**Profile transfer conveyor: product brief**

**Who needs it and why**
- We install and service wrapping lines for makers of skirting boards and furniture profiles.
- Their wrapping machines often stand side by side and staggered. Today two people carry each profile across.
- We want an automatic transfer conveyor that takes profiles from one machine, carries them sideways and feeds them into the next.

**The work**
- Profiles: 2,800 mm long, 40 to 125 mm wide, up to 40 mm thick, 10.5 kg at the heaviest
- Line speed in and out: 60 m/min
- Ten profiles can wait between the two lines
- Profiles stay face up, arrive square to the next machine, and keep their ends undamaged

**Fit to the neighbours**
- Feed lines: parallel, 2,800 mm apart, both running the same way
- Outlet of the first machine to inlet of the second: 6,800 mm lengthwise
- Working height 900 mm, on floors up to 20 mm out of level
- Supply: three-phase 380 V, 50 Hz, and air at 6 bar
- The line's emergency stops must act on it, and its own on the line

**Limits**
- Width at most 4.0 m, height at most 1.5 m
- Mass at most 1,300 kg, for the customers' forklifts
- Installed motor power 3.15 kW

**Use and service**
- Fine wood dust all day
- One person resets the profile width in five minutes
- Nothing may drop when power or air fails
- One technician changes any worn part that carries the profiles within an hour, on site

**Making it**
- 25 a year
- Our own sheet-metal and machining workshop, with two fitters
- No dies or moulds made for this product

The designer's answer:

## What one profile asks for

The heaviest profile weighs about 105 N and arrives at 1 m/s with 5.3 J. Ten waiting profiles weigh 1,050 N and take 10 × 125 = 1,250 mm side by side. The machine must stop a profile, take it sideways out of its guides, store it, square it and send it on.

I use two equal roller beds, one turned half round, with a belt bridge between them. Each bed is 4,650 mm long and they are shifted by 2,100 mm, which fills 6,750 mm between the machines.

| Choice | Taken | Rejected, and why |
|---|---|---|
| Off the rollers | Belt arms that swing up between them | A pusher drags the profile over steel rollers and needs the inner guides out of its way |
| Across the bridge | Three belts per strand | With one belt over both arms, the belt path changes length as they swing |
| Roller drive | One flat belt under all 16 | Chains from roller to roller need oil, which holds dust |
| Bed sides | Folded 4 mm sheet, about 70 kg each before cut-outs | The same area in 10 mm plate weighs 176 kg: 420 kg more for four |
| Lifts | Air cylinders | Two more motors would exceed 3.15 kW |

## Stopping and lifting

A photocell 657 mm before the stop slows the rollers to a tenth. At 0.8 m/s² that takes 0.62 m, and the profile meets a polyurethane pad with 0.05 J. Only about 0.04 s is left for photocell, controller and inverter to react; their delay has to be worked out, and the ramp made steeper to suit.

Four arms per bed stand 600, 900 and 600 mm apart, so a parked profile overhangs the outer ones by about 350 mm. The parked profile overlaps the last inner guide roller, so the arms must lift it over. The receiving arms swing 20° and the delivery arms 8°.

A 30 mm bar joins the four arms. Two 50 mm cylinders push it up, one under each outer arm.

## No gap on the bridge

The middle belts turn on loose pulleys on the arms' own shafts. Arm belt and middle belt therefore overlap side by side on one axis, and a narrow profile has no gap to tip into. A third shaft drives the middle belts from below, so they can index and store while the arm belts stand still.

The belts are 25 mm T10, sliding on polyethylene strips. Each middle spar carries 262 N over 1,602 mm. With I of 312,500 mm⁴ it sags 5WL³/384EI = 0.65 mm.

The raised delivery belts drive the profile against five tall guide rollers, which square it before it is set down.

## Drives against loads

| Axis | Needs | Has |
|---|---|---|
| Bed rollers | Profile and 16 tubes to 1 m/s in 0.5 s: 27 kg × 2 m/s², about 4 Nm at the drum, plus belt drag | 0.75 kW at 140 rpm, less losses: 46 Nm |
| Bridge belts | 1,050 N × (0.3 friction + 0.055 slope) × 35 mm = 13 Nm | 0.55 kW, worm 20:1, chain 25:17, less losses: 38 Nm |
| Arm belts | 105 N × (0.3 + 0.05) × 35 mm = 1.3 Nm | The same motor: 38 Nm |
| Receiving lift | Profile 65 Nm, arms and bar about 107 Nm | 2 × 1,178 N × 0.268 m = 630 Nm, about 570 after friction |

The 120 mm drum moves the flat belt at 53.4 m/min. It runs in 52 mm grooves on 60 mm rollers, which gives 60 m/min. Two air-pressed wheels on each bed press the profile onto the rollers with up to about 115 N each.

The lift cylinders are larger than the load needs, which costs air. The arm motors are also generous, but the three cross drives share one motor and gearbox size.

## One setting for the width

Each bed has 18 guide rollers on two bars. Three screws move the bars: two have a right-hand and a left-hand half, the third has a right-hand half only and moves the outer bar. Toothed belts keep the screws in step. One turn changes the gap by 5 mm, within 30 to 176 mm. Long bronze bushes on cross rods keep the bars upright, so the screws only push.

## Making 25 a year

| Pieces | Material | Process and what it asks |
|---|---|---|
| Bed sides, cross members, bed legs | S235, 4 mm | Laser and fold; slots and tabs cut flat |
| Covers, cabinet, guards | Mostly DC01, 1.5 to 3 mm | Laser, fold or roll |
| Bridge beams, legs, posts | S235 tube | Saw, drill, weld; closed tubes need vents |
| Ties, belt spars | 6061-T6 bar, 80 × 80 and 50 × 30 mm | Saw, drill and tap |
| Cross shafts | C45, 25 f7 | Grind; closed key seats on a smooth bar |
| Roller ends, pulleys, idlers | 6061-T6 | Turn; bearing seats |
| Plates that hang arms and middle spars on the shafts | 6061-T6 | Laser; then bore the seat |
| Nuts, bushes | Phosphor bronze | Saw or turn |
| Guide rollers, wear strips | Acetal, HDPE | Turn; saw |

Gearmotors, cylinders, sealed bearings, belts, chains and switchgear are bought.

## Power, air and stopping

Five inverters sit in a cabinet on the bridge. Cables and hoses follow the ties into the beds and pass through 44 mm grommeted holes. The stop button opens two channels, drops both contactors and vents the air lines; the line's stops share those channels. A second pair of contacts in the button opens the line's own stop circuit through the socket. Check valves in the lift cylinders' ports then hold the arms, one in the rod-side port of each pressing wheel's cylinder holds the wheel up, and friction on the strips holds the bridge's belts, 0.3 against a slope of 0.055. The raised receiving arms slope by 13°, or 0.23; whether their belts hold is to be tested.

## Assembly and service

Frames are welded and painted first. Guides go in next, then the bed drive, rollers and covers. Ties join the beds to the bridge. The cross shafts come in lengths joined by split couplings, with the hubs threaded on from their ends. The spars drop between plates already waiting on the shafts.

Cross belts are pinned shut, so they change with the shafts in place. A roller lifts out between two covers after two screws, once any wheel or photocell above it is moved aside.

## Check

- **Fit between machines:** met; 6,759 mm over screw heads, in 6,800, with the beds 2,800 mm apart and running the same way.
- **Width and height:** met; 3,504 mm over the feet, and 1,340 mm, or 1,365 jacked fully up.
- **Working height and floor:** met; 900 mm, with 25 mm of levelling each way.
- **60 m/min:** met by calculation for the speed, but not for profiles that arrive end to end.
- **Profile range:** width met; the wheels above are set by hand for thickness.
- **Ten waiting:** met; 1,250 mm on a 1,600 mm run.
- **Face up, square, ends undamaged:** to be tested.
- **Power:** met; 2 × 0.75 + 3 × 0.55 = 3.15 kW. The drives are for 380 V, and the cylinders are reckoned at 6 bar.
- **Mass:** estimated at 1,230 kg; to be weighed.
- **Nothing drops:** to be tested for the lifts and the four air-pressed wheels: they stand on trapped air and are let down by hand at the valves. A wheel and its arm pull at their piston rod with about 12 N, and without a check valve they would sink when the air is off. On the rod side's 412 mm² they need 0.3 bar, and the valve shuts in 6 bar.
- **Emergency stops:** met in the circuit, both ways; to be tested with the line for its own stop. With one pair of contacts the button would stop only this machine, so the second pair goes to the line. It sits between the speed knobs, 675 mm above the floor; under the other controls it would be at 455 mm, below the 600 mm that ISO 13850 advises. The contactors also cut the inverters' braking, so a profile runs on, at worst into the pad with 5.3 J: a delayed safety relay must drop them after the ramp, and isn't in the model yet.
- **Width change:** 17 turns per bed from 40 to 125 mm; five minutes to be tested.
- **Service within an hour:** to be tested for belts, rollers and wear strips. The bearings at the arms' pivots and the middle belts' ends are bonded to the cross shafts, and a length of shaft must be stripped to change one. Spare lengths, made up with their bearings and changed whole, therefore come with the machine at extra cost. The four shorter ones lift out after two belt pins and at most 15 screws: out and in again, at an assumed minute each, that is 34 minutes, to be tested. Missed for the two longest, which are held by the closed chain guards round them. These guards must be split at the shaft; how the halves join and still cover the chain has to be worked out, and the hour is then to be tested.
- **Dust:** the small bearings and the cabinet's doors are sealed, and its fan has a filter; to be tested.
- **No new dies:** met; the ties and spars are solid stock bar. Hollow profiles of their own would save about 51 kg, but would need dies.
- **25 a year:** not shown; the two fitters' hours on each machine have to be worked out.

Trade-offs, and questions open before release:

- Raised delivery belts clear the inner guide rollers by only about 4 mm, so the arms need careful setting.
- A profile holds the stop zone for some seconds, so profiles can't arrive end to end at full speed. To the buyer: what gap does the first machine leave between them? If it's too short, the transfer must clear the stop zone faster.
- The width belts are endless, so changing one means drawing the screws.
- The bed sides need a press brake that folds 4,642 mm. Does your workshop have one? If not, the sides must be split.

The split chain guards and the delayed safety relay aren't in the model below; both must be added before the machine is released.

design.py (build123d, millimetres) builds the pieces and their assembly, and ends with product, the parts list, where each made piece names the folder of its shop programs. Its other words: bodies: what moves as one, the first standing still; joins: how the copies of a body hold; joints: a tree, each at 0 in the pose drawn; stops: copies that meet at the end of a range; loops: pins that close a linkage; couples: gears, screws, belts and cables; cables: drawn only; order: each copy with the way it comes from, and how far; show: about six seconds of the product at work; carries: the load of its use; yearly: how many are made in a year; spec: the ratings, loads, sizes and flows of such a product; drives: what moves each axis; tools: tool points with their payload. Part 1 of 5:

FILE: design.py
"""Profile infeed and outfeed transfer: two roller beds, joined by four belt strands whose ends lift.

A profile runs onto the far (receiving) bed, slows, and creeps to the stop. The receiving arms lift it off the rollers, three
groups of belts carry it across and against a row of tall guide rollers, and the delivery arms set it down on the near bed,
which feeds it to the next machine.
"""

import math
from collections import defaultdict
from contextlib import contextmanager

from build123d import *


# ---------------------------------------------------------------- sizes

WORK_Z = 900  # top of the rollers
CLEAR = {4: 4.5, 5: 5.5, 6: 6.6, 8: 9, 10: 11, 12: 13.5, 16: 17.5, 18: 18.5}  # clearance holes
PITCH = {4: 0.7, 5: 0.8, 6: 1, 8: 1.25, 10: 1.5, 12: 1.75, 16: 2, 18: 1, 20: 2.5, 22: 1.5}  # M18 and M22 are fine threads
LEAD_IN, VENT_D, PIN_D, SPACER_D, END_THREAD_L = 0.5, 6.5, 5, 14, 16
BEARINGS = {"6202": (15, 21.4, 35, 11), "6005": (25, 32, 47, 12), "6805": (25, 28.8, 37, 7)}  # bore, over the inner ring, outside, width
METAL_GRIP, SOFT_GRIP, SOFT_LIP = 0.015, 0.4, 1.4  # a bearing's seat, and the lip before it in a soft wheel, are so much smaller than its outer ring
RIVET_NUTS, CLINCH_D = {6: (9, 13), 8: (11, 15)}, 5.4  # hole and length of the rivet nuts, and the hole of an M4 clinch nut

# Beds. In a bed's own frame x runs from its open end, and its outer side is -y.
BED_L, BED_W, DECK_W = 4650, 540, 440
BED_Z, LEDGE_Z, DECK_Z = 500, 750, 886
BED_SHIFT, BED_SPAN = 2100, 2800
FRAME_T, FRAME_R, FLANGE_W = 4, 5, 50
WEB_Y, SKIRT_Y = BED_W / 2, DECK_W / 2
ROLLERS, ROLLER_PITCH, FIRST_ROLLER = 16, 300, 75
ROLLER_X = [FIRST_ROLLER + k * ROLLER_PITCH for k in range(ROLLERS)]
GAP_X = [x + ROLLER_PITCH / 2 for x in ROLLER_X[:-1]]
STRAND_X = [GAP_X[k] for k in (7, 9, 12, 14)]
TAB_W, SEAM_W, SEAM_Z = 56, 5, 770  # the tab that carries a roller's axle, and springs to its length
SHORT_SEAM_Z = 850  # over the flat belt's end idlers, whose wall must not spring
NOTCH_W, NOTCH_Z = 90, 695  # where an arm enters the bed
RAIL_SLOT_Z, RAIL_SLOT_BRIDGE = (585, 665), 24  # slots along the sides, in which the posts are set
END_T, END_TAB_Z, END_SCREW_Y, END_SCREW_Z = 4, (535, 715), 246, (555, 695)
PLUG_D, PLUG_Y, PLUG_Z = 70, -178, 628
COVER_T, COVER_GAP, COVER_SLOT = 2, 30.5, (400, 32)  # a roller lifts out between the covers, and a cover over the guide rollers
COVER_EDGE_Z, COVER_SCREW_Z, COVER_SCREW_X, END_COVER_SCREW_X = 866, 874, 83, 25
MEMBER_X, MEMBER_Z, MEMBER_W, MEMBER_L = (270, 1050, 1950, 2550, 3450, 4170), 592, 50, 516  # cross members
BOND_X, BOND_Y = 4120, 245  # the earth stud under each bed's inner side, x along the floor
LOOM_HOLE_Y, LOOM_HOLE_Z, LOOM_HOLE_D = 180, 548, 44
GROMMET_X = 20  # leads leave a bed through its slot so far beside their post
TRAY_X, TRAY_Y, TRAY_Z = (4, 280), (-240, 70), 476

# Legs and feet
LEG_X, LEG_W, LEG_D, LEG_BOLT_X, LEG_BOLT_Y = (825, 3825), 160, 50, 40, 240
SOLE_Z, SOLE_T, FOOT_W, FOOT_T, FOOT_Y = 65, 10, 120, 10, 292  # the jack screws level by 25 each way
RUNG, RUNG_Z = (60, 80, 3), 300

# Rollers
ROLLER_D, ROLLER_WALL, ROLLER_SEAT_D, ROLLER_SEAT_L, PLUG_GRIP = 60, 2, 56.5, 18, 0.06
ROLLER_Z = WORK_Z - ROLLER_D / 2
TUBE_Y, ROLLER_END = (-160, 204), 209
AXLE_D, AXLE_END, BEARING_Y = 18, SKIRT_Y - FRAME_T, 194
JOURNAL_D, ROLLER_FLOAT = 14.96, 0.6  # still a slip fit in a 6202 when it is plated; a roller floats so far between its axle's shoulders

# The flat belt that drives the rollers from below: 140 rpm at its drum gives 60 m/min on them
FLAT_Y, FLAT_W, FLAT_T, FLAT_NIP, HEAD_D = -191, 25, 1.5, 0.1, 52
FLAT_Z = ROLLER_Z - HEAD_D / 2 - FLAT_T + FLAT_NIP  # the underside of its upper run
HEAD_GROOVE = (-FLAT_Y - 15, -FLAT_Y + 15)
DRUM_D, CROWN, BED_GEAR_X = 120, 0.4, 133  # drum and idlers are all crowned
PULLEY_D, PULLEY_TEETH, PULLEY_W = 68.2, 22, 28  # T10; the flat belt's idlers have the same size
END_IDLERS = [(x, FLAT_Z - PULLEY_D / 2) for x in (ROLLER_X[0], ROLLER_X[-1])]
SNUB_IDLER, RETURN_IDLER = (200, RAIL_SLOT_Z[1]), (ROLLER_X[6], 695)  # the first slides in its slot to tension the belt
PRESSER_D, PRESSER_ARM, PRESSER_SLOPE, IDLER_STUD_D = 30, 80, 16, 30

# Keyed shafts, DIN 6885
SHAFT_D, KEY_W, KEY_H, KEY_DEPTH, HUB_KEYWAY, HUB_BORE = 25, 8, 7, 4, 15.8, 25.04
GROUND_D, SHAFT_HOLE, END_CHAMFER = 24.97, 36, 1  # the cross shafts are ground to 25 f7, and pass through plates in such a hole
KEY_FLOOR = SHAFT_D / 2 - KEY_DEPTH
COUPLING_D, COUPLING_L, COUPLING_SLIT, COUPLING_SCREW, COUPLING_SEAT = 50, 70, 1.5, 18, 7
COLLAR_D, COLLAR_L, COLLAR_BOSS = 40, 13, (BEARINGS["6805"][1], 4)
UNIT_L, UNIT_W, UNIT_T, UNIT_BOLT, UNIT_HOLE, UNIT_MIDDLE = 130, 68, 13, 49.5, 16, 16  # UCFL205: it swivels, and shifts 3 each way on its M10 bolts
SPROCKET_SCREW_Z = -7  # from the middle of its hub

# Side guides
GUIDE_Y, GUIDE_NARROW = 88, 30  # of the guide rollers: as set, and at the least
GUIDE_D, GUIDE_BORE, GUIDE_Z, GUIDE_TIP_D, GUIDE_SINK = 30, 10.1, 890, 19, (17, 7)  # a roller's top is a cone, in which its screw's head is sunk
GUIDES = {"Guide roller": (50, 14), "Tall guide roller": (90, 6)}  # length of its screw's shoulder, and height of its cone
OUTER_GUIDE_X = [x for x in GAP_X if x not in STRAND_X]
INNER_GUIDE_X = [x for x in GAP_X if x < STRAND_X[0]]
BAR_W, BAR_H, BAR_Z, BAR_ENDS = 30, 40, MEMBER_Z + 2, (12, 25)
SLIDE_X, SLIDE_Z, SLIDE_D, SLIDE_HOLE = (330, 940, 1860, 3400, 4050), BAR_Z + BAR_H / 2, 20, 20.5  # the rods across a bed on which the bars slide
SLIDE_BUSH_D, SLIDE_BUSH_L, SLIDE_BORE, BUSH_GRIP = 25, 56, 20.1, 0.04
STEM_D, STEM_THREAD, STEM_THREAD_L, STEM_RELIEF = 20, 16, 24, (13, 4)
WIDTH_X, WIDTH_Z = (GAP_X[2], GAP_X[6], GAP_X[11]), 690
WIDTH_D, WIDTH_L, WIDTH_THREAD_END, WIDTH_TIP_D, WIDTH_FLATS = 20, 325, 118, 14, (17, 18)
NUT_W, NUT_L, NUT_TOP, NUT_SCREW_X = 40, 30, 742, 13
GUIDE_WIDE = WIDTH_THREAD_END - NUT_L / 2  # the nuts reach the end of the thread
LINK_D, LINK_L, LINK_PIN_Y = 30, 30, 8
STEADY_T, STEADY_BORE, STEADY_Y, STEADY_SCREW_X = 10, WIDTH_TIP_D + 0.2, -7, (24, 42)  # the inner bearing of the third screw, and its screws from the cross member's web
FLANGE_D, FLANGE_T, FLANGE_BOLT, FLANGE_SPIGOT, FLANGE_MIDDLE = 100, 7, 27.5, 62, 10  # UCFC204
SYNC_D, SYNC_Y = 46.9, (-243, -228)  # T5, 30 teeth
SYNC_IDLER_X, SYNC_IDLER_Z, SYNC_TRAVEL = (1425, 2775), 620, 30  # an idler in each of these belts is set down its slot to tension it

# Bridge
NEAR_Y, FAR_Y, NEAR_Z, FAR_Z, SHAFT_OUT = 620, 2150, 888, 800, 35  # an arms' shaft lies so far from its posts toward the bed
NEAR_SHAFT_Y, FAR_SHAFT_Y = NEAR_Y - SHAFT_OUT, FAR_Y + SHAFT_OUT
BEAM, BEAM_T, BEAM_R, BEAM_TOP = 100, 4, 8, 510
BEAM_X, BRIDGE_FOOT_X = (2310, 4440), 105
BEAM_Z, MID_X, MID_Y = BEAM_TOP - BEAM / 2, sum(BEAM_X) / 2, (NEAR_Y + FAR_Y) / 2
POST_W, POST_T, POST_R, POST_DROP = 80, 8, 12, 70
CHEEK_T, CHEEK_R, CHEEK_SCREW_DROP, CHEEK_SCREW_Z = 15, 30, 95, (560, 650)
SHAFT_X = {"End shaft": (2225, 2710), "Middle shaft": (2711, 3530), "Long shaft": (3531, 4525), "Short shaft": (2345, 3330), "Bridge shaft": (3331, 4375)}  # the lengths, from and to
TIE_W, TIE_Z = 80, BEAM_TOP - BEAM - 40
TIE_END, TIE_SCREW_Y = 275, 30
HANGER_W, HANGER_FOOT, HANGER_BOLT_X, HANGER_Y = 50, 50, 70, 245

# Strands. In a strand's own frame y runs from an arms' shaft, and x lies along the shaft.
ARM_L, RECEIVING_REST, DELIVERY_REST = 720, 7, 5  # the arms rest so many degrees below level
STRAND_OFFSET = 85
MIDDLE_X = [x + math.copysign(STRAND_OFFSET, MID_X - x) for x in STRAND_X]
STRAND_RUN, STRAND_FALL = FAR_SHAFT_Y - NEAR_SHAFT_Y, NEAR_Z - FAR_Z  # the middle belts turn loose on the arms' shafts, so that no gap lies between two belts
STRAND_L, STRAND_SLOPE = math.hypot(STRAND_RUN, STRAND_FALL), math.degrees(math.atan2(STRAND_FALL, STRAND_RUN))
BELT_W, BELT_T, BELT_TOOTH = 25, 4, 2.5  # T10 to ISO 17396: its back with the grip layer, and its teeth
IDLER_D = PULLEY_D - 2 * BELT_TOOTH  # plain wheels and wear strips carry the tips of the teeth
SPAR_W, SPAR_Z, SPAR_START = 30, (-28, 22), 42
STRIP_TOP, STRIP_LIP, STRIP_RAMP, STRIP_SCREW_Y, STRIP_SCREW_PITCH, STRIP_SINK_D = IDLER_D / 2 - 0.3, 4, 45, 140, 350, 13.2
PLATE_R, PIVOT_T, SIDE_T, END_BOLT_Y, END_SLOT = 26, 8, 6, (74, 114), 12
TAKE_UP_Y, TAKE_UP_BOLT, TAKE_UP_DROP, TAKE_UP_TRAVEL, TAKE_UP_T = 290, 40, 135, 16, 8  # the middle belts are driven here, in a loop under their spars
SNUB = IDLER_D + BELT_TOOTH + BELT_T  # centres of the snub idlers from the take-up's middle and below the strand's axis
LUG_Y, LUG_Z, LUG_BOLT = 285, -72, 25
LIFT_BAR_D, LIFT_BAR_OVER, OUTER_ARM_X = 30, 45, STRAND_X[-1] - MID_X
EYE_T, EYE_W, EYE_FOOT, RAM_THREAD = 28, 45, 45, (16, 1.5, 32)  # the rod ends in M16 x 1.5, 32 long, to ISO 15552
RECEIVING_STROKE, DELIVERY_STROKE = 100, 40
CLEVIS_W, CLEVIS_T, CLEVIS_L, CLEVIS_SCREW_Y, REAR_EYE_W = 70, 10, 100, 35, 32  # the eye is an MP4 to ISO 15552
TIE_X = (STRAND_X[0] + TIE_W / 2 + CLEVIS_T + CLEVIS_W / 2, STRAND_X[-1] - TIE_W / 2 - CLEVIS_T - CLEVIS_W / 2)
RECEIVING_RAM_Y, DELIVERY_RAM_Y = 2475, 335

# Gearmotors, with IEC 80 B14 motors
WORM_OFFSET, GEAR_HALF, GEAR_BASE, GEAR_FOOT_T = 50, 46, 84, 12
GEAR_BOLTS = [(x, y) for x in (-54, 54) for y in (-30, 30)]
MOTOR_D, MOTOR_END, TERMINAL_BOX_Y, GLAND_Y, GLAND_RISE = 156, 330, 165, 227, 18
SEAT_T, SEAT_L, PAD_T, PAD_X, SHELF_DEPTH = 8, 86, 10, (-70, 120), 50  # a pad reaches further on the side of the chain
JACK_GAP, JACK_DOWN, JACK_UP = 18, 10, 4  # a cross gearbox stands on four studs, and is set down or up on them to give its chain the right slack
JACK_BASE = GEAR_BASE + JACK_GAP  # from its output down to its pad
LOW_GEAR_Z, BED_GEAR_Z = BEAM_TOP + PAD_T + JACK_BASE, TRAY_Z + FRAME_T + PAD_T + GEAR_BASE
CHAIN_PITCH, CHAIN_W, CHAIN_H, TOOTH_W = 9.525, 13.5, 8.2, 5.3  # roller chain 06B-1 to ISO 606
SPROCKETS = {"Motor sprocket": (25, 79.5, 52, 6), "Shaft sprocket": (17, 55.3, 42, 5)}  # teeth, outside, hub and set screw
LOW_LEAN, HIGH_LEAN = 23.5, -10  # of a chain from upright, toward the back of the gearbox
SHORT_DRIVE = (FAR_Z - LOW_GEAR_Z) / math.cos(math.radians(LOW_LEAN))
LONG_DRIVE = (NEAR_Z - LOW_GEAR_Z) / math.cos(math.radians(LOW_LEAN))
ARM_GEAR_X, BRIDGE_GEAR_X, ENCODER_L = 4180, 3890, 40
GUARD_R, GUARD_T, GUARD_BAND_T, GUARD_DEPTH, OUTPUT_SEAT = (60, 34), 2, 1.5, 20, 22  # a guard's small end stays 4 below the top of the belts
GUARD_X, GUARD_BACK_T, GUARD_FOOT_W, GUARD_BOLTS = 67, 3, 60, [(105, y) for y in (-18, 18)]  # it stands on the pad, beyond the gearbox's feet
BED_GEAR_Y = FLAT_Y + GEAR_HALF + OUTPUT_SEAT

# Rods, clamps and hold-downs
ROD_D, CLAMP_W, CLAMP_OFFSET, CLAMP_END, CLAMP_SCREW, CLAMP_SLIT = 20, 30, 25, 39, 31, 2
ROD_Y, ROD_FOOT, SHORT_POST_TOP, LONG_POST_TOP = -WEB_Y - ROD_D / 2, 510, 1010, 1160
RED_D, BLUE_D, WHEEL_W, RED_Z, HOLD_DOWNS, WHEEL_ROD_L = 60, 80, 24, 970, 7, 295
DELIVERY_PINCH_X, RECEIVING_PINCH_X = (3120, 3720), (1210, 1810)
PINCH_ROD_Z, PINCH_ROD_Y, UPRIGHT_Z, PINCH_PIVOT_Z, PINCH_TOP_Z = 1120, (-325, 20), (1040, 1340), 1055, 1300
PINCH_ARM_L, PINCH_LEVER, PINCH_REST, PINCH_STROKE, PINCH_T = 188, 73, 10, 50, 8
STUB_X, BUSH_BORE, ROD_FLAT = (-90, 20), 8.05, ROD_D / 2 - 1  # the bush, and the flats on which shoulder screws seat
PINCH_FACE = CLAMP_OFFSET - ROD_FLAT  # of a pinch arm, from the bed's centre line
SENSOR_POST_X, SENSOR_ROD_Z, SENSOR_ARM_X = (2295, 4500), 995, (2450, 3960)
SENSOR_T, SENSOR_W, SENSOR_RISE, SENSOR_REACH, STALK_TOP, LOCK_NUT_T = 4, 30, 30, 30, 810, 4
SENSED_STRAND, SENSOR_TILT = 2, -35

# End fence and stop
STOP_BACK, STOP_T = 1935, 8  # the upright of the stop's bracket
FENCE_X, FENCE_T, FENCE_H = STOP_BACK + STOP_T, 10, 55  # the fence's back
FENCE_LINE = ((210, 930), (930, 912), (1980, 866), (2745, 866))  # y and z of its middle
FENCE_POST_Y, FENCE_POST_W = (725, 2055), 25
OUTRIGGER_END, OUTRIGGER_W, OUTRIGGER_T = 1880, 70, 3
STOP_Y, STOP_SHELF_Z, STOP_TOP, STOP_BOLT_Y, STOP_BOLT_Z = (2700, 2820), 745, 960, (2725, 2795), (560, 700)
STOP_X = BED_SHIFT + END_T - STOP_T  # the face of the plate that carries the stop
PAD_SIZE, PAD_Y, PAD_Z, PAD_SCREW_Y = (25, 200, 45), 2810, 918, 50
NOSE_Y, NOSE_Z, NOSE_STUD_L = 2720, 852, 54
STOP_SENSOR = (2055, 2790)

# Cabinet. Its own frame stands at the middle of its lower back edge, x toward the doors.
CABINET_W, CABINET_H, CABINET_D, CABINET_T, CABINET_Z, CABINET_Y = 800, 600, 210, 1.5, 185, 1378
CASE_D, DOOR_D, DOOR_T, DOOR_GAP, CASE_RIM, RIM_T = 186, 18, 2, 14, 25, 2
SEAL_T, MULLION_SEAL_T = 6, 9  # the doors' edges squeeze each by a third
DOOR_W = (CABINET_W - DOOR_GAP) / 2
CABINET_BOLT_Y, CABINET_BOLT_Z = 330, 25
CABINET_BOLTS = [(y, BEAM_Z - CABINET_Z + z) for y in (-CABINET_BOLT_Y, CABINET_BOLT_Y) for z in (-CABINET_BOLT_Z, CABINET_BOLT_Z)]
STIFFENER_W, STIFFENER_L, STIFFENER_T = 60, 300, 4  # inside the back, under each pair of the cabinet's screws
PANEL_X, PANEL_T, PANEL_Y, PANEL_Z = 16, 2, 370, (95, 575)
PANEL_SCREWS = [(y, z) for y in (-355, 355) for z in (110, 560)]
DIN_Z, DUCT_Z, DIN_L, DIN_SCREW_Y = (490, 295, 135), (385, 205), 660, 300
MULLION_W, MULLION_T, MULLION_SCREW_Z = 50, 5, (14, CABINET_H - 14)
HINGE_X, HINGE_Y, HINGE_Z, DOOR_SWING, LOCK_Y, LOCK_Z = CASE_D - 3, CABINET_W / 2 + 7, (80, 520), {-1: 200, 1: 185}, 45, 300
FAN_X, FAN_Z, OUTLET_Z, FAN_HOLE, FAN_SCREW = 89, 160, 495, 124, 66  # on the far side; 330 W of losses at the most warm the air by about 15 K
EARTH_Y, EARTH_Z = 340, 40  # studs for the earth wires
TONGUE_T, TONGUE_RAMP = 5, 4.2  # the ramp is higher than the seals are squeezed
TONGUE_BACK = CABINET_D - CASE_D + MULLION_T + TONGUE_T
DOOR_WIRE_X, LOOM_Y, LOOM_CLAMP_Z = 172, DOOR_W / 2 - 60, {-1: (150, 370), 1: (140, 430)}
WIRE_X, MAINS_X = 56, 110  # of the wires before the back panel, and of the supply lead on the case's wall
WALL_CLAMPS = {-1: ((WIRE_X, 140), (WIRE_X, 342)), 1: ((MAINS_X, 52), (WIRE_X, 330))}  # x and z
CONTROL_D = 22.3  # IEC 60947-5-1
LEFT_CONTROLS = [  # piece, and its place from the door's middle line and the cabinet's floor
    ("Speed knob", -70, 490), ("Speed knob", 70, 490), ("Reset button", 70, 430),
    *[("Start button", y, 380) for y in (-80, -40, 0, 40)], ("Fault lamp", 80, 380),
    *[("Selector switch", y, 335) for y in (-80, -40, 0)], ("Stop button", 0, 490)]  # the stop button is 675 above the floor
RIGHT_CONTROLS = [*[("Phase lamp", y, 495) for y in (-40, 0, 40)], ("Main switch", 0, 283)]
SOCKET_X, SOCKET_Z, SOCKET_SCREW = 88, 48, (65, 17.5)
ENTRY_Z, ENTRY_PITCH, ENTRY_WAYS, ENTRY_SCREW_Y = 50, 24, 9, 127
AIR_Z, VALVE_Y, AIR_UNIT_Y, HUB_Y, AIR_SCREW_Y, BRIDGE_BOND_Y = BEAM_Z, 1440, 1900, 1220, 55, 1600

UP, DOWN, LEFT, RIGHT, FRONT, BACK = (0, 0, 1), (0, 0, -1), (-1, 0, 0), (1, 0, 0), (0, -1, 0), (0, 1, 0)
ORIGIN, ADD, CUT = (0, 0, 0), Mode.ADD, Mode.SUBTRACT

# ---------------------------------------------------------------- features


def both(size):
    """From half of size below the middle to half above it."""
    return (-size / 2, size / 2)


def near(middle, size):
    return (middle - size / 2, middle + size / 2)


def polar(length, angle):
    return (length * math.cos(math.radians(angle)), length * math.sin(math.radians(angle)))


def outline(*points):
    """A face through points (u, v), with a radius at those given as (u, v, radius)."""
    if sum(a[0] * b[1] - a[1] * b[0] for a, b in zip(points, points[1:] + points[:1])) < 0:
        points = points[::-1]
    with BuildSketch() as face:
        Polygon(*[p[:2] for p in points], align=None)
        for radius in sorted({p[2] for p in points if len(p) > 2}):
            corners = [p for p in points if p[2:] == (radius,)]
            fillet([v for v in face.vertices() if any(math.dist((v.X, v.Y), p[:2]) < 0.001 for p in corners)], radius)
    return face.sketch


def oblong(u, v, radius=0):
    """A rectangle between the pairs u and v."""
    return outline(*[(a, b, radius) if radius else (a, b) for a, b in ((u[0], v[0]), (u[1], v[0]), (u[1], v[1]), (u[0], v[1]))])


def folded(points, thickness, radius):
    """The section of folded sheet. points follow one face; the metal lies to their right (to the left, if thickness is negative)."""
    ways = [(Vector(b) - Vector(a)).normalized() for a, b in zip(points, points[1:])]
    sides = [Vector(w.Y, -w.X) for w in ways]
    this, other = [], []
    for k, point in enumerate(points):
        before, after = max(k - 1, 0), min(k, len(ways) - 1)
        across = Vector(point) + (sides[before] + sides[after]) * thickness / (1 + sides[before].dot(sides[after]))
        radii = [(), ()]
        if before != after:
            radii = [(radius,), (radius + abs(thickness),)][:: 1 if ways[before].cross(ways[after]).Z * thickness > 0 else -1]
        this.append((*point, *radii[0]))
        other.append((across.X, across.Y, *radii[1]))
    return outline(*this, *other[::-1])


def wrapped(wheels):
    """The face inside a line that runs anticlockwise round wheels (u, v, radius); a wheel with a negative radius lies outside it."""
    spans = []
    for a, b in zip(wheels, wheels[1:] + wheels[:1]):
        angle = math.atan2(b[1] - a[1], b[0] - a[0]) + math.asin((a[2] - b[2]) / math.dist(a[:2], b[:2]))
        side = Vector(math.sin(angle), -math.cos(angle))
        spans.append((Vector(a[:2]) + side * a[2], Vector(b[:2]) + side * b[2]))
    with BuildSketch() as face:
        with BuildLine():
            for (start, end), (onward, _) in zip(spans, spans[1:] + spans[:1]):
                Line(start, end)
                TangentArc(end, onward, tangent=end - start)
        make_face()
    return face.sketch


def box_section(width, height, wall, radius):
    with BuildSketch() as face:
        RectangleRounded(width, height, radius)
        RectangleRounded(width - 2 * wall, height - 2 * wall, radius - wall, mode=CUT)
    return face.sketch


def toothed(diameter, teeth, depth=0.26, floor=0.25, mouth=0.33):
    """The corners of a toothed wheel's section, with a gap on +u; the gap's sizes are parts of the pitch. Its flanks are straight"""
    step, tooth = 360 / teeth, math.pi * diameter / teeth
    tip, root = diameter / 2, diameter / 2 - depth * tooth
    return [polar(r, step * (k + part)) for k in range(teeth) for r, part in ((tip, -mouth), (root, -floor), (root, floor), (tip, mouth))]


def prism(axis, face, span, mode=ADD):
    """Extrudes a face over span. Its u and v are the two other axes, in the order x, y, z."""
    plane, sense = {"x": (Plane.YZ, 1), "y": (Plane.XZ, -1), "z": (Plane.XY, 1)}[axis]
    extrude(plane.offset(sense * span[0]) * face, amount=sense * (span[1] - span[0]), dir=plane.z_dir, mode=mode)


def block(x, y, z, mode=ADD):
    prism("z", oblong(x, y), z, mode)


def rounds(axis, spots, diameter, span, mode=ADD):
    with BuildSketch() as face:
        with Locations(*spots):
            Circle(diameter / 2)
    prism(axis, face.sketch, span, mode)


def holes(axis, spots, diameter, span):
    rounds(axis, spots, diameter, span, CUT)


def blind_threads(axis, spots, size, face, depth):
    """Tapped holes from face to depth (negative: against the axis), drilled three pitches further."""
    holes(axis, spots, size, (face, face + depth))
    holes(axis, spots, round(size - PITCH[size] + 0.01, 1), (face, face + depth + math.copysign(math.ceil(3 * PITCH[size]), depth)))


def slots(axis, runs, width, span):
    """Slots, each between the two centres of a run."""
    with BuildSketch() as face:
        for a, b in runs:
            SlotCenterPoint((Vector(a) + Vector(b)) / 2, b, width)
    prism(axis, face.sketch, span, CUT)


def turned(*points, mode=ADD):
    """Revolves the half section through points (radius, z) about z."""
    revolve(Plane.XZ * outline(*points), Axis.Z, mode=mode)


def hexagon(flats, span, mode=ADD):
    prism("z", outline(*[polar(flats / math.sqrt(3), 60 * k) for k in range(6)]), span, mode)


def hub_keyway(span):
    block((0, HUB_KEYWAY), both(KEY_W), span, CUT)


def lead_in(axis, spots, diameter, face, way):
    """Chamfers the mouths of holes in the face at that place on the axis; way: 1 or -1, the side on which the air lies."""
    for spot in spots:
        at = Vector(*spot[:"xyz".index(axis)], face, *spot["xyz".index(axis):])
        plane = Plane(at, z_dir=[-way * (axis == other) for other in "xyz"])
        revolve(Plane(at, plane.x_dir, -plane.y_dir) * outline((0, 0), (diameter / 2 + LEAD_IN, 0), (diameter / 2, LEAD_IN), (0, LEAD_IN)), Axis(at, plane.z_dir), mode=CUT)


def round_bar(diameter, span):
    """Along z, with both ends chamfered."""
    (a, b), r, c = span, diameter / 2, END_CHAMFER
    turned((0, a), (r - c, a), (r, a + c), (r, b - c), (r - c, b), (0, b))


def ring(bore, outside, span):
    with BuildPart() as part:
        rounds("z", [(0, 0)], outside, span)
        holes("z", [(0, 0)], bore, span)
    return part.part


def swing(rest, lever, anchor, stroke):
    """Degrees that an arm turns up from rest while a cylinder from anchor to lever (both from the arm's pivot) grows by stroke."""
    start = math.radians(rest) + math.atan2(lever[1], lever[0])
    arm, base, toward = math.hypot(*lever), math.hypot(*anchor), math.atan2(anchor[1], anchor[0])
    length = math.sqrt(arm**2 + base**2 - 2 * arm * base * math.cos(start - toward)) + stroke
    return round(math.degrees(toward + math.copysign(math.acos((arm**2 + base**2 - length**2) / (2 * arm * base)), start - toward) - start), 2)


# ---------------------------------------------------------------- pieces of the beds


def presser_pivot(x):
    """Of the sprung arm whose wheel presses the flat belt against the roller at x."""
    reach, rise = polar(PRESSER_ARM, PRESSER_SLOPE)
    return (x + reach, FLAT_Z - PRESSER_D / 2 - rise)


def cover_screws(side):
    ends = [END_COVER_SCREW_X, BED_L - END_COVER_SCREW_X]
    return [(x, COVER_SCREW_Z) for x in ends + [x + a for x in GAP_X for a in both(2 * COVER_SCREW_X) if x in STRAND_X or a * side > 0]]


def side_frame(side):
    """A bed's side, folded in one: -1 the outer one, 1 the inner one, through whose notches the arms enter."""
    web, skirt = side * WEB_Y, side * SKIRT_Y
    across, ends = (side * (SKIRT_Y - FRAME_T), side * WEB_Y), (END_T, BED_L - END_T)
    wall = (web, web - side * FRAME_T)
    bearings, notches = (WIDTH_X, []) if side < 0 else (WIDTH_X[:2], STRAND_X)
    path = [(web - side * FLANGE_W, BED_Z), (web, BED_Z), (web, LEDGE_Z), (skirt, LEDGE_Z), (skirt, DECK_Z - COVER_T)]
    with BuildPart() as frame:
        prism("x", folded(path, -side * FRAME_T, FRAME_R), ends)
        seams = [(x, SHORT_SEAM_Z if side < 0 and x in (ROLLER_X[0], ROLLER_X[-1]) else SEAM_Z) for x in ROLLER_X]
        prism("y", Sketch([oblong(near(x + a, SEAM_W), (z, DECK_Z)) for x, z in seams for a in both(TAB_W + SEAM_W)]), across, CUT)
        holes("y", [(x, SLIDE_Z) for x in SLIDE_X], SLIDE_HOLE if side < 0 else CLEAR[8], wall)
        holes("y", [(x, ROLLER_Z) for x in ROLLER_X], CLEAR[8], across)
        if side < 0:
            holes("y", [*END_IDLERS, RETURN_IDLER], CLEAR[8], across)
            holes("y", [presser_pivot(x) for x in ROLLER_X[1:-1]], CLEAR[6], across)
            slots("y", [[(x, z) for z in near(SYNC_IDLER_Z, SYNC_TRAVEL)] for x in SYNC_IDLER_X], CLEAR[8], wall)
        for x in notches:
            block(near(x, NOTCH_W), across, (NOTCH_Z, DECK_Z), CUT)
        for end, inward in zip(ends, (1, -1)):  # tabs for the end plates
            block((end, end + inward * 12), across, (END_TAB_Z[0] - 5, END_TAB_Z[1] + 5), CUT)
            prism("z", folded([(end + inward * 13, web), (end, web), (end, side * (END_SCREW_Y - 16))], side * inward * -FRAME_T, FRAME_R), END_TAB_Z)
            holes("x", [(side * END_SCREW_Y, z) for z in END_SCREW_Z], RIVET_NUTS[8][0], (end, end + inward * FRAME_T))
        runs = []
        for z in RAIL_SLOT_Z:
            stays = [(x, FLANGE_D + 20 if z == RAIL_SLOT_Z[1] and x in (*bearings, *notches) else RAIL_SLOT_BRIDGE + CLEAR[8]) for x in GAP_X]
            stays = [(0, 80), *stays, (BED_L, 80)]
            runs += [((a + before / 2, z), (b - after / 2, z)) for (a, before), (b, after) in zip(stays, stays[1:])]
        slots("y", runs, CLEAR[8], wall)
        holes("y", [(x, WIDTH_Z) for x in bearings], FLANGE_SPIGOT + 0.5, wall)
        holes("y", [(x + a, WIDTH_Z + b) for x in bearings for a in both(2 * FLANGE_BOLT) for b in both(2 * FLANGE_BOLT)], CLEAR[8], wall)
        holes("y", cover_screws(side), 4, across)
        bolts = [(x + a, side * LEG_BOLT_Y) for x in LEG_X for a in both(2 * LEG_BOLT_X)]
        bolts += [(x + a, -HANGER_Y) for x in TIE_X for a in both(2 * HANGER_BOLT_X) if side < 0]
        holes("z", bolts, CLEAR[10], (BED_Z, BED_Z + FRAME_T))
    return frame.part


def make_outer_frame():
    return side_frame(-1)


def make_inner_frame():
    return side_frame(1)


def make_cross_member():
    """A channel that lies on the side frames' flanges"""
    floor = BED_Z + FRAME_T
    with BuildPart() as member:
        prism("y", folded([(MEMBER_W, floor), (0, floor), (0, MEMBER_Z), (MEMBER_W, MEMBER_Z)], FRAME_T, FRAME_R), both(MEMBER_L))
        holes("x", [(LOOM_HOLE_Y, LOOM_HOLE_Z)], LOOM_HOLE_D, (0, FRAME_T))
        holes("x", [(0, z) for z in near(LOOM_HOLE_Z, 30)], 4, (0, FRAME_T))
        holes("z", [(x, STEADY_Y) for x in STEADY_SCREW_X], CLEAR[5], (floor, MEMBER_Z))  # the lower ones let a driver through
    return member.part


def make_motor_tray():
    with BuildPart() as tray:
        prism("y", folded([(TRAY_X[0], BED_Z), (TRAY_X[0], TRAY_Z), (TRAY_X[1], TRAY_Z), (TRAY_X[1], BED_Z)], -FRAME_T, FRAME_R), TRAY_Y)
        block((TRAY_X[1] - FRAME_T, TRAY_X[1]), (FLANGE_W - WEB_Y + 2, TRAY_Y[1]), (BED_Z, BED_Z + FRAME_T))
    return tray.part


def gear_pad(width, span, more=()):
    """The plate under a foot-mounted gearbox"""
    with BuildPart() as pad:
        prism("z", oblong(width, span, 5), (-PAD_T, 0))
        holes("z", [*GEAR_BOLTS, *more], 8, (-PAD_T, 0))
    return pad.part


def make_bed_gear_pad():
    return gear_pad(both(140), both(SEAT_L + 6))


def end_plate(thickness, spots, diameter):
    with BuildPart() as plate:
        prism("x", oblong(both(BED_W), (BED_Z, LEDGE_Z), 6), (0, thickness))
        holes("x", [(y, z) for y in both(2 * END_SCREW_Y) for z in END_SCREW_Z], CLEAR[8], (0, thickness))
        holes("x", spots, diameter, (0, thickness))
    return plate.part


def make_end_plate():
    return end_plate(END_T, [(PLUG_Y, PLUG_Z)], PLUG_D)


def make_stop_plate():
    """The end plate at the receiving bed's closed end, which carries the stop"""
    return end_plate(STOP_T, [(BED_SPAN - y, z) for y in STOP_BOLT_Y for z in STOP_BOLT_Z], 8)


def deck(span, screws):
    """A cover whose edges are folded down over the side frames. screws: the x of the one on the outer side, and of the one on the inner."""
    prism("x", folded([(-SKIRT_Y, COVER_EDGE_Z), (-SKIRT_Y, DECK_Z), (SKIRT_Y, DECK_Z), (SKIRT_Y, COVER_EDGE_Z)], -COVER_T, COVER_T), span)
    for x, side in zip(screws, (-1, 1)):
        holes("y", [(x, COVER_SCREW_Z)], CLEAR[4], (0, side * WEB_Y))


def make_end_cover():
    top, end, corner = DECK_Z + COVER_T, FIRST_ROLLER - COVER_GAP, COVER_T + 1
    with BuildPart() as cover:
        deck((COVER_T + corner, end), [END_COVER_SCREW_X] * 2)
        prism("y", folded([(0, LEDGE_Z + 1), (0, top), (end, top)], COVER_T, COVER_T), both(DECK_W - 2 * corner))
    return cover.part


def make_slot_cover():
    """Closes the gap between two rollers; the guide rollers rise through its slot."""
    with BuildPart() as cover:
        deck(both(ROLLER_PITCH - 2 * COVER_GAP), both(2 * COVER_SCREW_X))
        prism("z", oblong(both(COVER_SLOT[1]), both(COVER_SLOT[0]), 6), (DECK_Z, DECK_Z + COVER_T), CUT)
    return cover.part


def make_narrow_cover():
    """Lies between a roller and an arm."""
    with BuildPart() as cover:
        deck((NOTCH_W / 2, ROLLER_PITCH / 2 - COVER_GAP), [COVER_SCREW_X] * 2)
    return cover.part


def make_bed_leg():
    """A channel with its web on y = 0, and a tab at the top that is bolted under the bed."""
    tab, half = LEG_W - 2 * (FRAME_T + FRAME_R) - 2 * SEAM_W, LEG_W / 2
    with BuildPart() as leg:
        prism("z", folded([(-half, LEG_D), (-half, 0), (half, 0), (half, LEG_D)], -FRAME_T, FRAME_R), (SOLE_Z + SOLE_T, BED_Z))
        block(both(tab + 2 * SEAM_W - 2), (0, FRAME_T), (BED_Z - 12, BED_Z), CUT)
        prism("x", folded([(0, BED_Z - 13), (0, BED_Z), (LEG_D, BED_Z)], FRAME_T, FRAME_R), both(tab))
        holes("z", [(x, WEB_Y - LEG_BOLT_Y) for x in both(2 * LEG_BOLT_X)], CLEAR[10], (BED_Z - FRAME_T, BED_Z))
    return leg.part


def make_rung():
    with BuildPart() as rung:
        prism("y", box_section(*RUNG, 2 * RUNG[2]), both(BED_W - 2 * FRAME_T))
        holes("z", [(0, 0)], VENT_D, (-RUNG[1] / 2, 0))  # vent
    return rung.part


def sole(width, start, end):
    """The plate under a leg, from start to end along y, with a tongue for the jack screw at the origin."""
    with BuildPart() as plate:
        prism("z", outline((-25, -22, 8), (25, -22, 8), (25, start, 5), (width / 2, start, 3), (width / 2, end, 3), (-width / 2, end, 3), (-width / 2, start, 3), (-25, start, 5)), (0, SOLE_T))
        holes("z", [(0, 0)], CLEAR[16], (0, SOLE_T))
    return plate.part


def make_bed_sole():
    return sole(LEG_W, FOOT_Y - WEB_Y, FOOT_Y - WEB_Y + LEG_D)


def make_foot_plate():
    with BuildPart() as plate:
        prism("z", oblong(both(FOOT_W), both(FOOT_W), 5), (0, FOOT_T))
        holes("z", [(0, 0)], 16, (0, FOOT_T))
        holes("z", [(0, -38)], CLEAR[12], (0, FOOT_T))  # for an anchor
    return plate.part


def make_roller_tube():
    outer, inner, seat, (start, end) = ROLLER_D / 2, ROLLER_D / 2 - ROLLER_WALL, ROLLER_SEAT_D / 2, TUBE_Y
    with BuildPart() as tube:
        turned((outer, start), (outer, end), (seat + LEAD_IN, end), (seat, end - LEAD_IN), (seat, end - ROLLER_SEAT_L - 1), (inner, end - ROLLER_SEAT_L - 1),
               (inner, start + ROLLER_SEAT_L + 1), (seat, start + ROLLER_SEAT_L + 1), (seat, start + LEAD_IN), (seat + LEAD_IN, start))
    return tube.part


def roller_end(tube_end):
    """The plug in a roller tube that ends at tube_end. Its bearing is pressed in against the lip."""
    _, _, outside, width = BEARINGS["6202"]
    spigot, seat, start, floor = (ROLLER_SEAT_D + PLUG_GRIP) / 2, (outside - METAL_GRIP) / 2, tube_end - ROLLER_SEAT_L, BEARING_Y + width
    turned((14, ROLLER_END), (ROLLER_D / 2 - 1, ROLLER_END), (ROLLER_D / 2, ROLLER_END - 1), (ROLLER_D / 2, tube_end), (spigot, tube_end), (spigot, start + 1), (spigot - 1, start),
           (seat + 0.5, start), (seat + 0.5, BEARING_Y - 2), (seat, BEARING_Y - 1), (seat, floor), (14, floor))


def make_roller_cap():
    with BuildPart() as cap:
        roller_end(TUBE_Y[1])
    return cap.part


def make_drive_head():
    with BuildPart() as head:
        roller_end(-TUBE_Y[0])
        turned(*[(d / 2, z) for d, ends in ((HEAD_D, HEAD_GROOVE), (ROLLER_D + 2, HEAD_GROOVE[::-1])) for z in ends], mode=CUT)
    return head.part


def make_roller_axle():
    journal, shoulder = JOURNAL_D / 2, BEARING_Y - ROLLER_FLOAT / 2
    half = [(0, AXLE_END), (journal - LEAD_IN, AXLE_END), (journal, AXLE_END - LEAD_IN), (journal, shoulder), (AXLE_D / 2, shoulder)]
    with BuildPart() as axle:
        turned(*half, *[(r, -z) for r, z in half[::-1]])
        for side in (-1, 1):
            blind_threads("z", [(0, 0)], 8, side * AXLE_END, -side * END_THREAD_L)
    return axle.part


def make_drum():
    """Crowned, so that the flat belt runs true."""
    rim, bore, half = DRUM_D / 2, HUB_BORE / 2, SPAR_W / 2
    side = [(rim, half / 3), (rim - CROWN, half - 1), (rim - CROWN - 1, half), (bore + LEAD_IN, half), (bore, half - LEAD_IN)]
    with BuildPart() as drum:
        turned(*side, *[(r, -z) for r, z in side[::-1]])
        hub_keyway(both(SPAR_W))
        holes("x", [(0, 0)], 6, (0, rim))
    return drum.part


def make_idler_spacer():
    return ring(CLEAR[8], ROD_D, (0, SKIRT_Y - FRAME_T + FLAT_Y - SPAR_W / 2))


def make_tension_spacer():
    """Sets an idler midway between the planes of the two width belts"""
    return ring(CLEAR[8], ROD_D, (0, WEB_Y - FRAME_T + sum(SYNC_Y) / 2 - SPAR_W / 2))


def make_idler_stud():
    return stud(IDLER_STUD_D, WEB_Y - FRAME_T + FLAT_Y - SPAR_W / 2, 8, 19)


def sleeve(outside, bore, span):
    """A plain ring with all its edges broken."""
    (a, b), r, inner, c = span, outside / 2, bore / 2, LEAD_IN
    turned((inner + c, a), (r - c, a), (r, a + c), (r, b - c), (r - c, b), (inner + c, b), (inner, b - c), (inner, a + c))


def slides(guides):
    """The rods on which the bar of these guides slides."""
    return [x for x in SLIDE_X if x < guides[-1]]


def guide_bar(guides):
    """Carries a row of guide rollers. Its long bushes on the slide rods keep it upright, and the width screws only move it"""
    bushes = [(x, SLIDE_Z - BAR_Z) for x in slides(guides)]
    with BuildPart() as bar:
        block((guides[0] - BAR_ENDS[0], guides[-1] + BAR_ENDS[1]), both(BAR_W), (0, BAR_H))
        holes("z", [(x, 0) for x in guides if x not in WIDTH_X], STEM_THREAD, (0, BAR_H))
        holes("z", [(x + a, 0) for x in guides if x in WIDTH_X for a in both(2 * NUT_SCREW_X)], CLEAR[6], (0, BAR_H))
        holes("y", bushes, SLIDE_BUSH_D, both(BAR_W))
    return bar.part


def make_slide_bush():
    with BuildPart() as bush:
        sleeve(SLIDE_BUSH_D + BUSH_GRIP, SLIDE_BORE, both(SLIDE_BUSH_L))
    return bush.part


def make_slide_rod():
    """Is pushed in through a bed's outer side, and screwed to its inner one"""
    with BuildPart() as bar:
        round_bar(SLIDE_D, (-WEB_Y - 2 * END_CHAMFER, WEB_Y - FRAME_T))
        blind_threads("z", [(0, 0)], 8, WEB_Y - FRAME_T, -END_THREAD_L)
    return bar.part


def make_steady():
    """Stands on a cross member, and bears the inner end of the third width screw"""
    reach, rise = WIDTH_X[2] - MEMBER_X[4], WIDTH_Z - MEMBER_Z
    with BuildPart() as plate:
        prism("y", outline((FRAME_T + FRAME_R, 0), (MEMBER_W + 10, 0), (reach + 20, rise - 20, 10), (reach + 20, rise + 20, 10), (reach - 25, rise + 20, 10), (FRAME_T + FRAME_R, 30, 10)), both(STEADY_T))
        holes("y", [(reach, rise)], STEADY_BORE, both(STEADY_T))
        blind_threads("z", [(x, 0) for x in STEADY_SCREW_X], 5, 0, 14)
    return plate.part


def make_outer_guide_bar():
    return guide_bar(OUTER_GUIDE_X)


def make_inner_guide_bar():
    return guide_bar(INNER_GUIDE_X)


def guide_stem(foot):
    r, top, stub, (relief, relief_l) = STEM_D / 2, GUIDE_Z - foot, STEM_THREAD / 2, STEM_RELIEF
    with BuildPart() as stem:
        turned((0, -STEM_THREAD_L), (stub - 1.5, -STEM_THREAD_L), (stub, 1.5 - STEM_THREAD_L), (stub, -relief_l), (relief / 2, -relief_l), (relief / 2, 0), (r, 0), (r, top - LEAD_IN), (r - LEAD_IN, top), (0, top))
        blind_threads("z", [(0, 0)], 8, top, -END_THREAD_L)
        holes("y", [(0, top - 2 * END_THREAD_L)], PIN_D, both(STEM_D))  # for a tommy bar
    return stem.part


def make_guide_stem():
    return guide_stem(BAR_Z + BAR_H)


def make_short_guide_stem():
    return guide_stem(NUT_TOP)


def guide_roller(shoulder, cone):
    """Its cone leads a profile in as it is set down. It has 0.4 of play under its screw's head."""
    r, bore, sink, floor = GUIDE_D / 2, GUIDE_BORE / 2, GUIDE_SINK[0] / 2, shoulder - 0.4
    top = floor + GUIDE_SINK[1] + 0.2
    with BuildPart() as roller:
        turned((bore + LEAD_IN, 0), (r - LEAD_IN, 0), (r, LEAD_IN), (r, top - cone), (GUIDE_TIP_D / 2, top), (sink, top), (sink, floor), (bore, floor), (bore, LEAD_IN))
    return roller.part


def make_guide_roller():
    return guide_roller(*GUIDES["Guide roller"])


def make_tall_guide_roller():
    """Stands 25 above the raised delivery belts, which drive a profile against a row of these and so square it."""
    return guide_roller(*GUIDES["Tall guide roller"])


def make_nut_block():
    """Tapped M20 along y, right-hand for the outer row and left-hand for the inner one"""
    foot = BAR_Z + BAR_H - WIDTH_Z
    with BuildPart() as nut:
        block(both(NUT_W), both(NUT_L), (foot, NUT_TOP - WIDTH_Z))
        holes("y", [(0, 0)], WIDTH_D, both(NUT_L))
        blind_threads("z", [(0, 0)], STEM_THREAD, NUT_TOP - WIDTH_Z, -STEM_THREAD_L - 2)
        blind_threads("z", [(x, 0) for x in both(2 * NUT_SCREW_X)], 6, foot, 18)
    return nut.part


def make_left_nut_block():
    return make_nut_block()


def make_width_screw():
    """Half of a width screw, along z from the bed's centre line, with flats for a spanner at its outer end."""
    r, tip, start, (flats, flat_l) = WIDTH_D / 2, WIDTH_TIP_D / 2, LINK_L / 2, WIDTH_FLATS
    with BuildPart() as screw:
        turned((0, 0.5), (tip - LEAD_IN, 0.5), (tip, 1), (tip, start), (r - 2, start), (r, start + 2), (r, WIDTH_L - 1), (r - 1, WIDTH_L), (0, WIDTH_L))
        holes("x", [(0, LINK_PIN_Y)], PIN_D, both(WIDTH_D))
        for side in (-1, 1):
            block(both(WIDTH_D + 2), (side * flats / 2, side * WIDTH_D), (WIDTH_L - flat_l, WIDTH_L), CUT)
    return screw.part


def make_left_width_screw():
    return make_width_screw()


def make_screw_link():
    """Joins the two halves of a width screw, and stops the nuts at the narrowest setting"""
    with BuildPart() as link:
        sleeve(LINK_D, WIDTH_TIP_D + 0.05, both(LINK_L))
        holes("x", [(0, z) for z in both(2 * LINK_PIN_Y)], PIN_D, both(LINK_D))
    return link.part


def make_sensor_stalk():
    """Holds a photocell under the slot of a cover"""
    tip = GAP_X[0] - MEMBER_X[0]
    with BuildPart() as stalk:
        prism("y", folded([(0, LOOM_HOLE_Z - 28), (0, STALK_TOP), (tip - 16, STALK_TOP)], -SENSOR_T, FRAME_R), both(27))
        holes("x", [(0, z) for z in near(LOOM_HOLE_Z, 30)], CLEAR[4], (-SENSOR_T, 0))
        holes("z", [(tip, 0)], CLEAR[18], (STALK_TOP - SENSOR_T, STALK_TOP))
    return stalk.part


# ---------------------------------------------------------------- pieces of the bridge


def make_long_beam():
    with BuildPart() as beam:
        prism("x", box_section(BEAM, BEAM, BEAM_T, BEAM_R), both(BEAM_X[1] - BEAM_X[0] + BEAM))
        holes("z", [(x - MID_X, y) for x in TIE_X for y in both(2 * TIE_SCREW_Y)], RIVET_NUTS[8][0], (-BEAM / 2, 0))
    return beam.part


def cross_beam():
    prism("y", box_section(BEAM, BEAM, BEAM_T, BEAM_R), both(FAR_Y - NEAR_Y - BEAM))
    holes("z", [(0, 0)], VENT_D, (-BEAM / 2, 0))  # vent


def make_cross_beam():
    with BuildPart() as beam:
        cross_beam()
    return beam.part


def make_cabinet_beam():
    """The cross beam that carries cabinet and air unit outside, and valves and sensor hub inside."""
    with BuildPart() as beam:
        cross_beam()
        holes("x", [(CABINET_Y + y - MID_Y, CABINET_Z + z - BEAM_Z) for y, z in CABINET_BOLTS], RIVET_NUTS[8][0], (0, BEAM / 2))
        for y, side in ((VALVE_Y, -1), (HUB_Y, -1), (AIR_UNIT_Y, 1)):
            holes("x", [(y + a - MID_Y, 0) for a in both(2 * AIR_SCREW_Y)], RIVET_NUTS[6][0], (0, side * BEAM / 2))
    return beam.part


def make_bridge_leg():
    with BuildPart() as leg:
        prism("z", box_section(BEAM, BEAM, BEAM_T, BEAM_R), (SOLE_Z + SOLE_T, BEAM_TOP - BEAM))
        holes("y", [(0, BEAM_TOP - BEAM - 60)], VENT_D, (0, BEAM / 2))  # vent
    return leg.part


def make_bridge_sole():
    return sole(BEAM, BRIDGE_FOOT_X - BEAM / 2, BRIDGE_FOOT_X + BEAM / 2)


def cheek_screws(shaft_z):
    return [(0, z) for z in (*CHEEK_SCREW_Z, shaft_z - CHEEK_SCREW_DROP)]


def post(shaft_z):
    with BuildPart() as tube:
        prism("z", box_section(POST_W, POST_W, POST_T, POST_R), (BEAM_TOP, shaft_z - POST_DROP))
        holes("x", cheek_screws(shaft_z), 8, (0, POST_W / 2))
    return tube.part


def make_near_post():
    return post(NEAR_Z)


def make_far_post():
    return post(FAR_Z)


def cheek(shaft_y, shaft_z):
    """Is screwed to a post, and carries the self-aligning bearing of an arms' shaft, which lies shaft_y from the post's middle."""
    foot, r = BEAM_TOP + 12, CHEEK_R - 2
    sides = [[(waist, foot, 32), (waist, shaft_z - 75, 20), (head, shaft_z - 25, 20), (head, shaft_z + CHEEK_R, r)] for waist, head in zip(both(POST_W), near(shaft_y, UNIT_L))]
    with BuildPart() as plate:
        prism("x", outline(*sides[0], *sides[1][::-1]), (0, CHEEK_T))
        holes("x", [(shaft_y, shaft_z)], SHAFT_HOLE, (0, CHEEK_T))
        holes("x", [(y, shaft_z) for y in near(shaft_y, 2 * UNIT_BOLT)], 10, (0, CHEEK_T))
        holes("x", cheek_screws(shaft_z), CLEAR[8], (0, CHEEK_T))
    return plate.part


def make_near_cheek():
    return cheek(-SHAFT_OUT, NEAR_Z)


def make_far_cheek():
    return cheek(SHAFT_OUT, FAR_Z)


def tie(beam_y, ram_y):
    """Solid stock bar. It runs along y from under a bed's outer side to under the bridge's beam, and carries a lift cylinder."""
    with BuildPart() as bar:
        block(both(TIE_W), (-TIE_END, beam_y + BEAM / 2), both(TIE_W))
        holes("z", [(0, beam_y + y) for y in both(2 * TIE_SCREW_Y)], CLEAR[8], both(TIE_W))
        holes("x", [(-HANGER_Y, 0), (ram_y, 0)], CLEAR[10], both(TIE_W))
        holes("x", [(ram_y + y, 0) for y in both(2 * CLEVIS_SCREW_Y)], CLEAR[8], both(TIE_W))
    return bar.part


def make_near_tie():
    return tie(NEAR_Y, DELIVERY_RAM_Y)


def make_far_tie():
    return tie(BED_SPAN - FAR_Y, BED_SPAN - RECEIVING_RAM_Y)


def make_hanger():
    with BuildPart() as hanger:
        prism("y", folded([(TIE_W / 2, TIE_Z - 30), (TIE_W / 2, BED_Z), (TIE_W / 2 + HANGER_FOOT, BED_Z)], FRAME_T, FRAME_R), both(HANGER_W))
        holes("x", [(0, TIE_Z)], CLEAR[10], (0, TIE_W))
        holes("z", [(HANGER_BOLT_X, 0)], CLEAR[10], (BED_Z - FRAME_T, BED_Z))
    return hanger.part


def make_clevis():
    """The foot of a lift cylinder, about its pin. The leg on -x lies against the tie."""
    half = CLEVIS_W / 2 + CLEVIS_T
    with BuildPart() as clevis:
        prism("y", folded([(-half, 20), (-half, -TIE_W / 2), (half, -TIE_W / 2), (half, 20)], -CLEVIS_T, CLEVIS_T + 2), both(CLEVIS_L))
        holes("x", [(y, 0) for y in both(2 * CLEVIS_SCREW_Y)], 8, (-half, 0))
        holes("x", [(0, 0)], 10, (-half, 0))
        holes("x", [(0, 0)], 12.1, (0, half))
    return clevis.part


def make_clevis_spacer():
    """One on each side of a cylinder's rear eye leaves it 1 of play"""
    return ring(12.5, ROD_D, (REAR_EYE_W / 2 + 0.5, CLEVIS_W / 2))


def key_seats(piece):
    """Where the keyed hubs sit on a length of cross shaft, from its left end."""
    start, end = SHAFT_X[piece]
    hubs = (*MIDDLE_X, BRIDGE_GEAR_X - GEAR_HALF - OUTPUT_SEAT) if piece in ("Short shaft", "Bridge shaft") else (*STRAND_X, ARM_GEAR_X + GEAR_HALF + OUTPUT_SEAT)
    return sorted(x - start for x in hubs if start < x < end)


def keyed_shaft(piece):
    """Ground bar along z. It is smooth but for a closed key seat on +x under each hub."""
    start, end = SHAFT_X[piece]
    with BuildPart() as shaft:
        round_bar(GROUND_D, (0, end - start))
        slots("x", [[(0, z) for z in near(seat, PULLEY_W - KEY_W)] for seat in key_seats(piece)], KEY_W, (KEY_FLOOR, SHAFT_D))
    return shaft.part


def make_end_shaft():
    return keyed_shaft("End shaft")


def make_middle_shaft():
    return keyed_shaft("Middle shaft")


def make_long_shaft():
    return keyed_shaft("Long shaft")


def make_short_shaft():
    return keyed_shaft("Short shaft")


def make_bridge_shaft():
    return keyed_shaft("Bridge shaft")


def make_ring_spacer():
    """Lies between the inner rings of a loose pulley and of the plate beside it"""
    with BuildPart() as spacer:
        sleeve(BEARINGS["6805"][1], HUB_BORE, (BEARINGS["6005"][3] / 2, SPAR_W / 2))
    return spacer.part


def make_collar():
    """Its boss, which ends on z = 0, touches only a bearing's inner ring."""
    boss, rim, bore, end = COLLAR_BOSS[0] / 2, COLLAR_D / 2, HUB_BORE / 2, COLLAR_BOSS[1] + COLLAR_L
    with BuildPart() as collar:
        turned((bore + LEAD_IN, 0), (boss, 0), (boss, COLLAR_BOSS[1]), (rim, COLLAR_BOSS[1]), (rim, end - LEAD_IN), (rim - LEAD_IN, end), (bore + LEAD_IN, end), (bore, end - LEAD_IN), (bore, LEAD_IN))
        holes("x", [(0, end - COLLAR_L / 2)], 6, (0, -rim))
    return collar.part


def make_pulley():
    """Cut from T10 pulley stock. In an arm its bosses lie between the inner rings of the bearings."""
    with BuildPart() as pulley:
        prism("z", outline(*toothed(PULLEY_D, PULLEY_TEETH)), both(PULLEY_W))
        rounds("z", [(0, 0)], BEARINGS["6805"][1], both(SPAR_W))
        holes("z", [(0, 0)], HUB_BORE, both(SPAR_W))
        for side in (-1, 1):
            lead_in("z", [(0, 0)], HUB_BORE, side * SPAR_W / 2, side)
        hub_keyway(both(SPAR_W))
        holes("x", [(0, 0)], 5, (0, PULLEY_D))
    return pulley.part


def strip_screws(length):
    gaps = round(length / STRIP_SCREW_PITCH)
    return [STRIP_SCREW_Y + k * (length - 2 * STRIP_SCREW_Y) / gaps for k in range(gaps + 1)]


def spar(length, bolts):
    """Solid stock bar"""
    with BuildPart() as bar:
        block(both(SPAR_W), (SPAR_START, length - SPAR_START), SPAR_Z)
        holes("x", [(y, 0) for y in (*END_BOLT_Y, *bolts, *[length - y for y in END_BOLT_Y])], CLEAR[6], both(SPAR_W))
        blind_threads("z", [(0, y) for y in strip_screws(length)], 5, SPAR_Z[1], -13)
    return bar.part


def make_arm_spar():
    return spar(ARM_L, near(LUG_Y, 2 * LUG_BOLT))


def make_strand_spar():
    return spar(STRAND_L, near(TAKE_UP_Y, 2 * TAKE_UP_BOLT))


def strip_section():
    half, groove = SPAR_W / 2, BELT_W / 2 + 0.5
    side = [(half, SPAR_Z[1]), (half, STRIP_TOP + STRIP_LIP), (groove, STRIP_TOP + STRIP_LIP), (groove, STRIP_TOP)]
    return side + [(-u, v) for u, v in side[::-1]]


def wear_strip(length):
    """The tips of the belt's teeth slide in its groove; its ends are sawn to ramps."""
    top = STRIP_TOP + STRIP_LIP
    back = (top - SPAR_Z[1]) * math.tan(math.radians(STRIP_RAMP))
    with BuildPart() as strip:
        prism("y", outline(*strip_section()), (SPAR_START, length - SPAR_START))
        for end, inward in ((SPAR_START, 1), (length - SPAR_START, -1)):
            prism("x", outline((end, SPAR_Z[1]), (end + inward * back, top), (end, top)), both(SPAR_W), CUT)
        with Locations(*[(0, y, STRIP_TOP) for y in strip_screws(length)]):
            CounterSinkHole(CLEAR[5] / 2, STRIP_SINK_D / 2, counter_sink_angle=90)
    return strip.part


def make_arm_strip():
    return wear_strip(ARM_L)


def make_strand_strip():
    return wear_strip(STRAND_L)


def make_black_strand_strip():
    return make_strand_strip()


def pivot_plate(slot):
    """Hangs an arm or a strand on a shaft. The bearing goes in from the face on x = 0, which lies against the spar."""
    _, _, outside, width = BEARINGS["6805"]
    end = END_BOLT_Y[1] + 20
    with BuildPart() as plate:
        prism("x", outline((-PLATE_R, -PLATE_R, PLATE_R - 2), (end, -PLATE_R, 5), (end, PLATE_R, 5), (-PLATE_R, PLATE_R, PLATE_R - 2)), (0, PIVOT_T))
        holes("x", [(0, 0)], outside - 4, (0, PIVOT_T))
        holes("x", [(0, 0)], outside - METAL_GRIP, (0, width))
        lead_in("x", [(0, 0)], outside - METAL_GRIP, 0, -1)
        if slot:
            slots("x", [[(u, 0) for u in near(y, slot)] for y in END_BOLT_Y], CLEAR[6], (0, PIVOT_T))
        else:
            holes("x", [(y, 0) for y in END_BOLT_Y], CLEAR[6], (0, PIVOT_T))
    return plate.part


def make_pivot_plate():
    return pivot_plate(0)


def make_tail_plate():
    """At a strand's far end; its slots take up the welded frame's error between the two shafts."""
    return pivot_plate(END_SLOT)
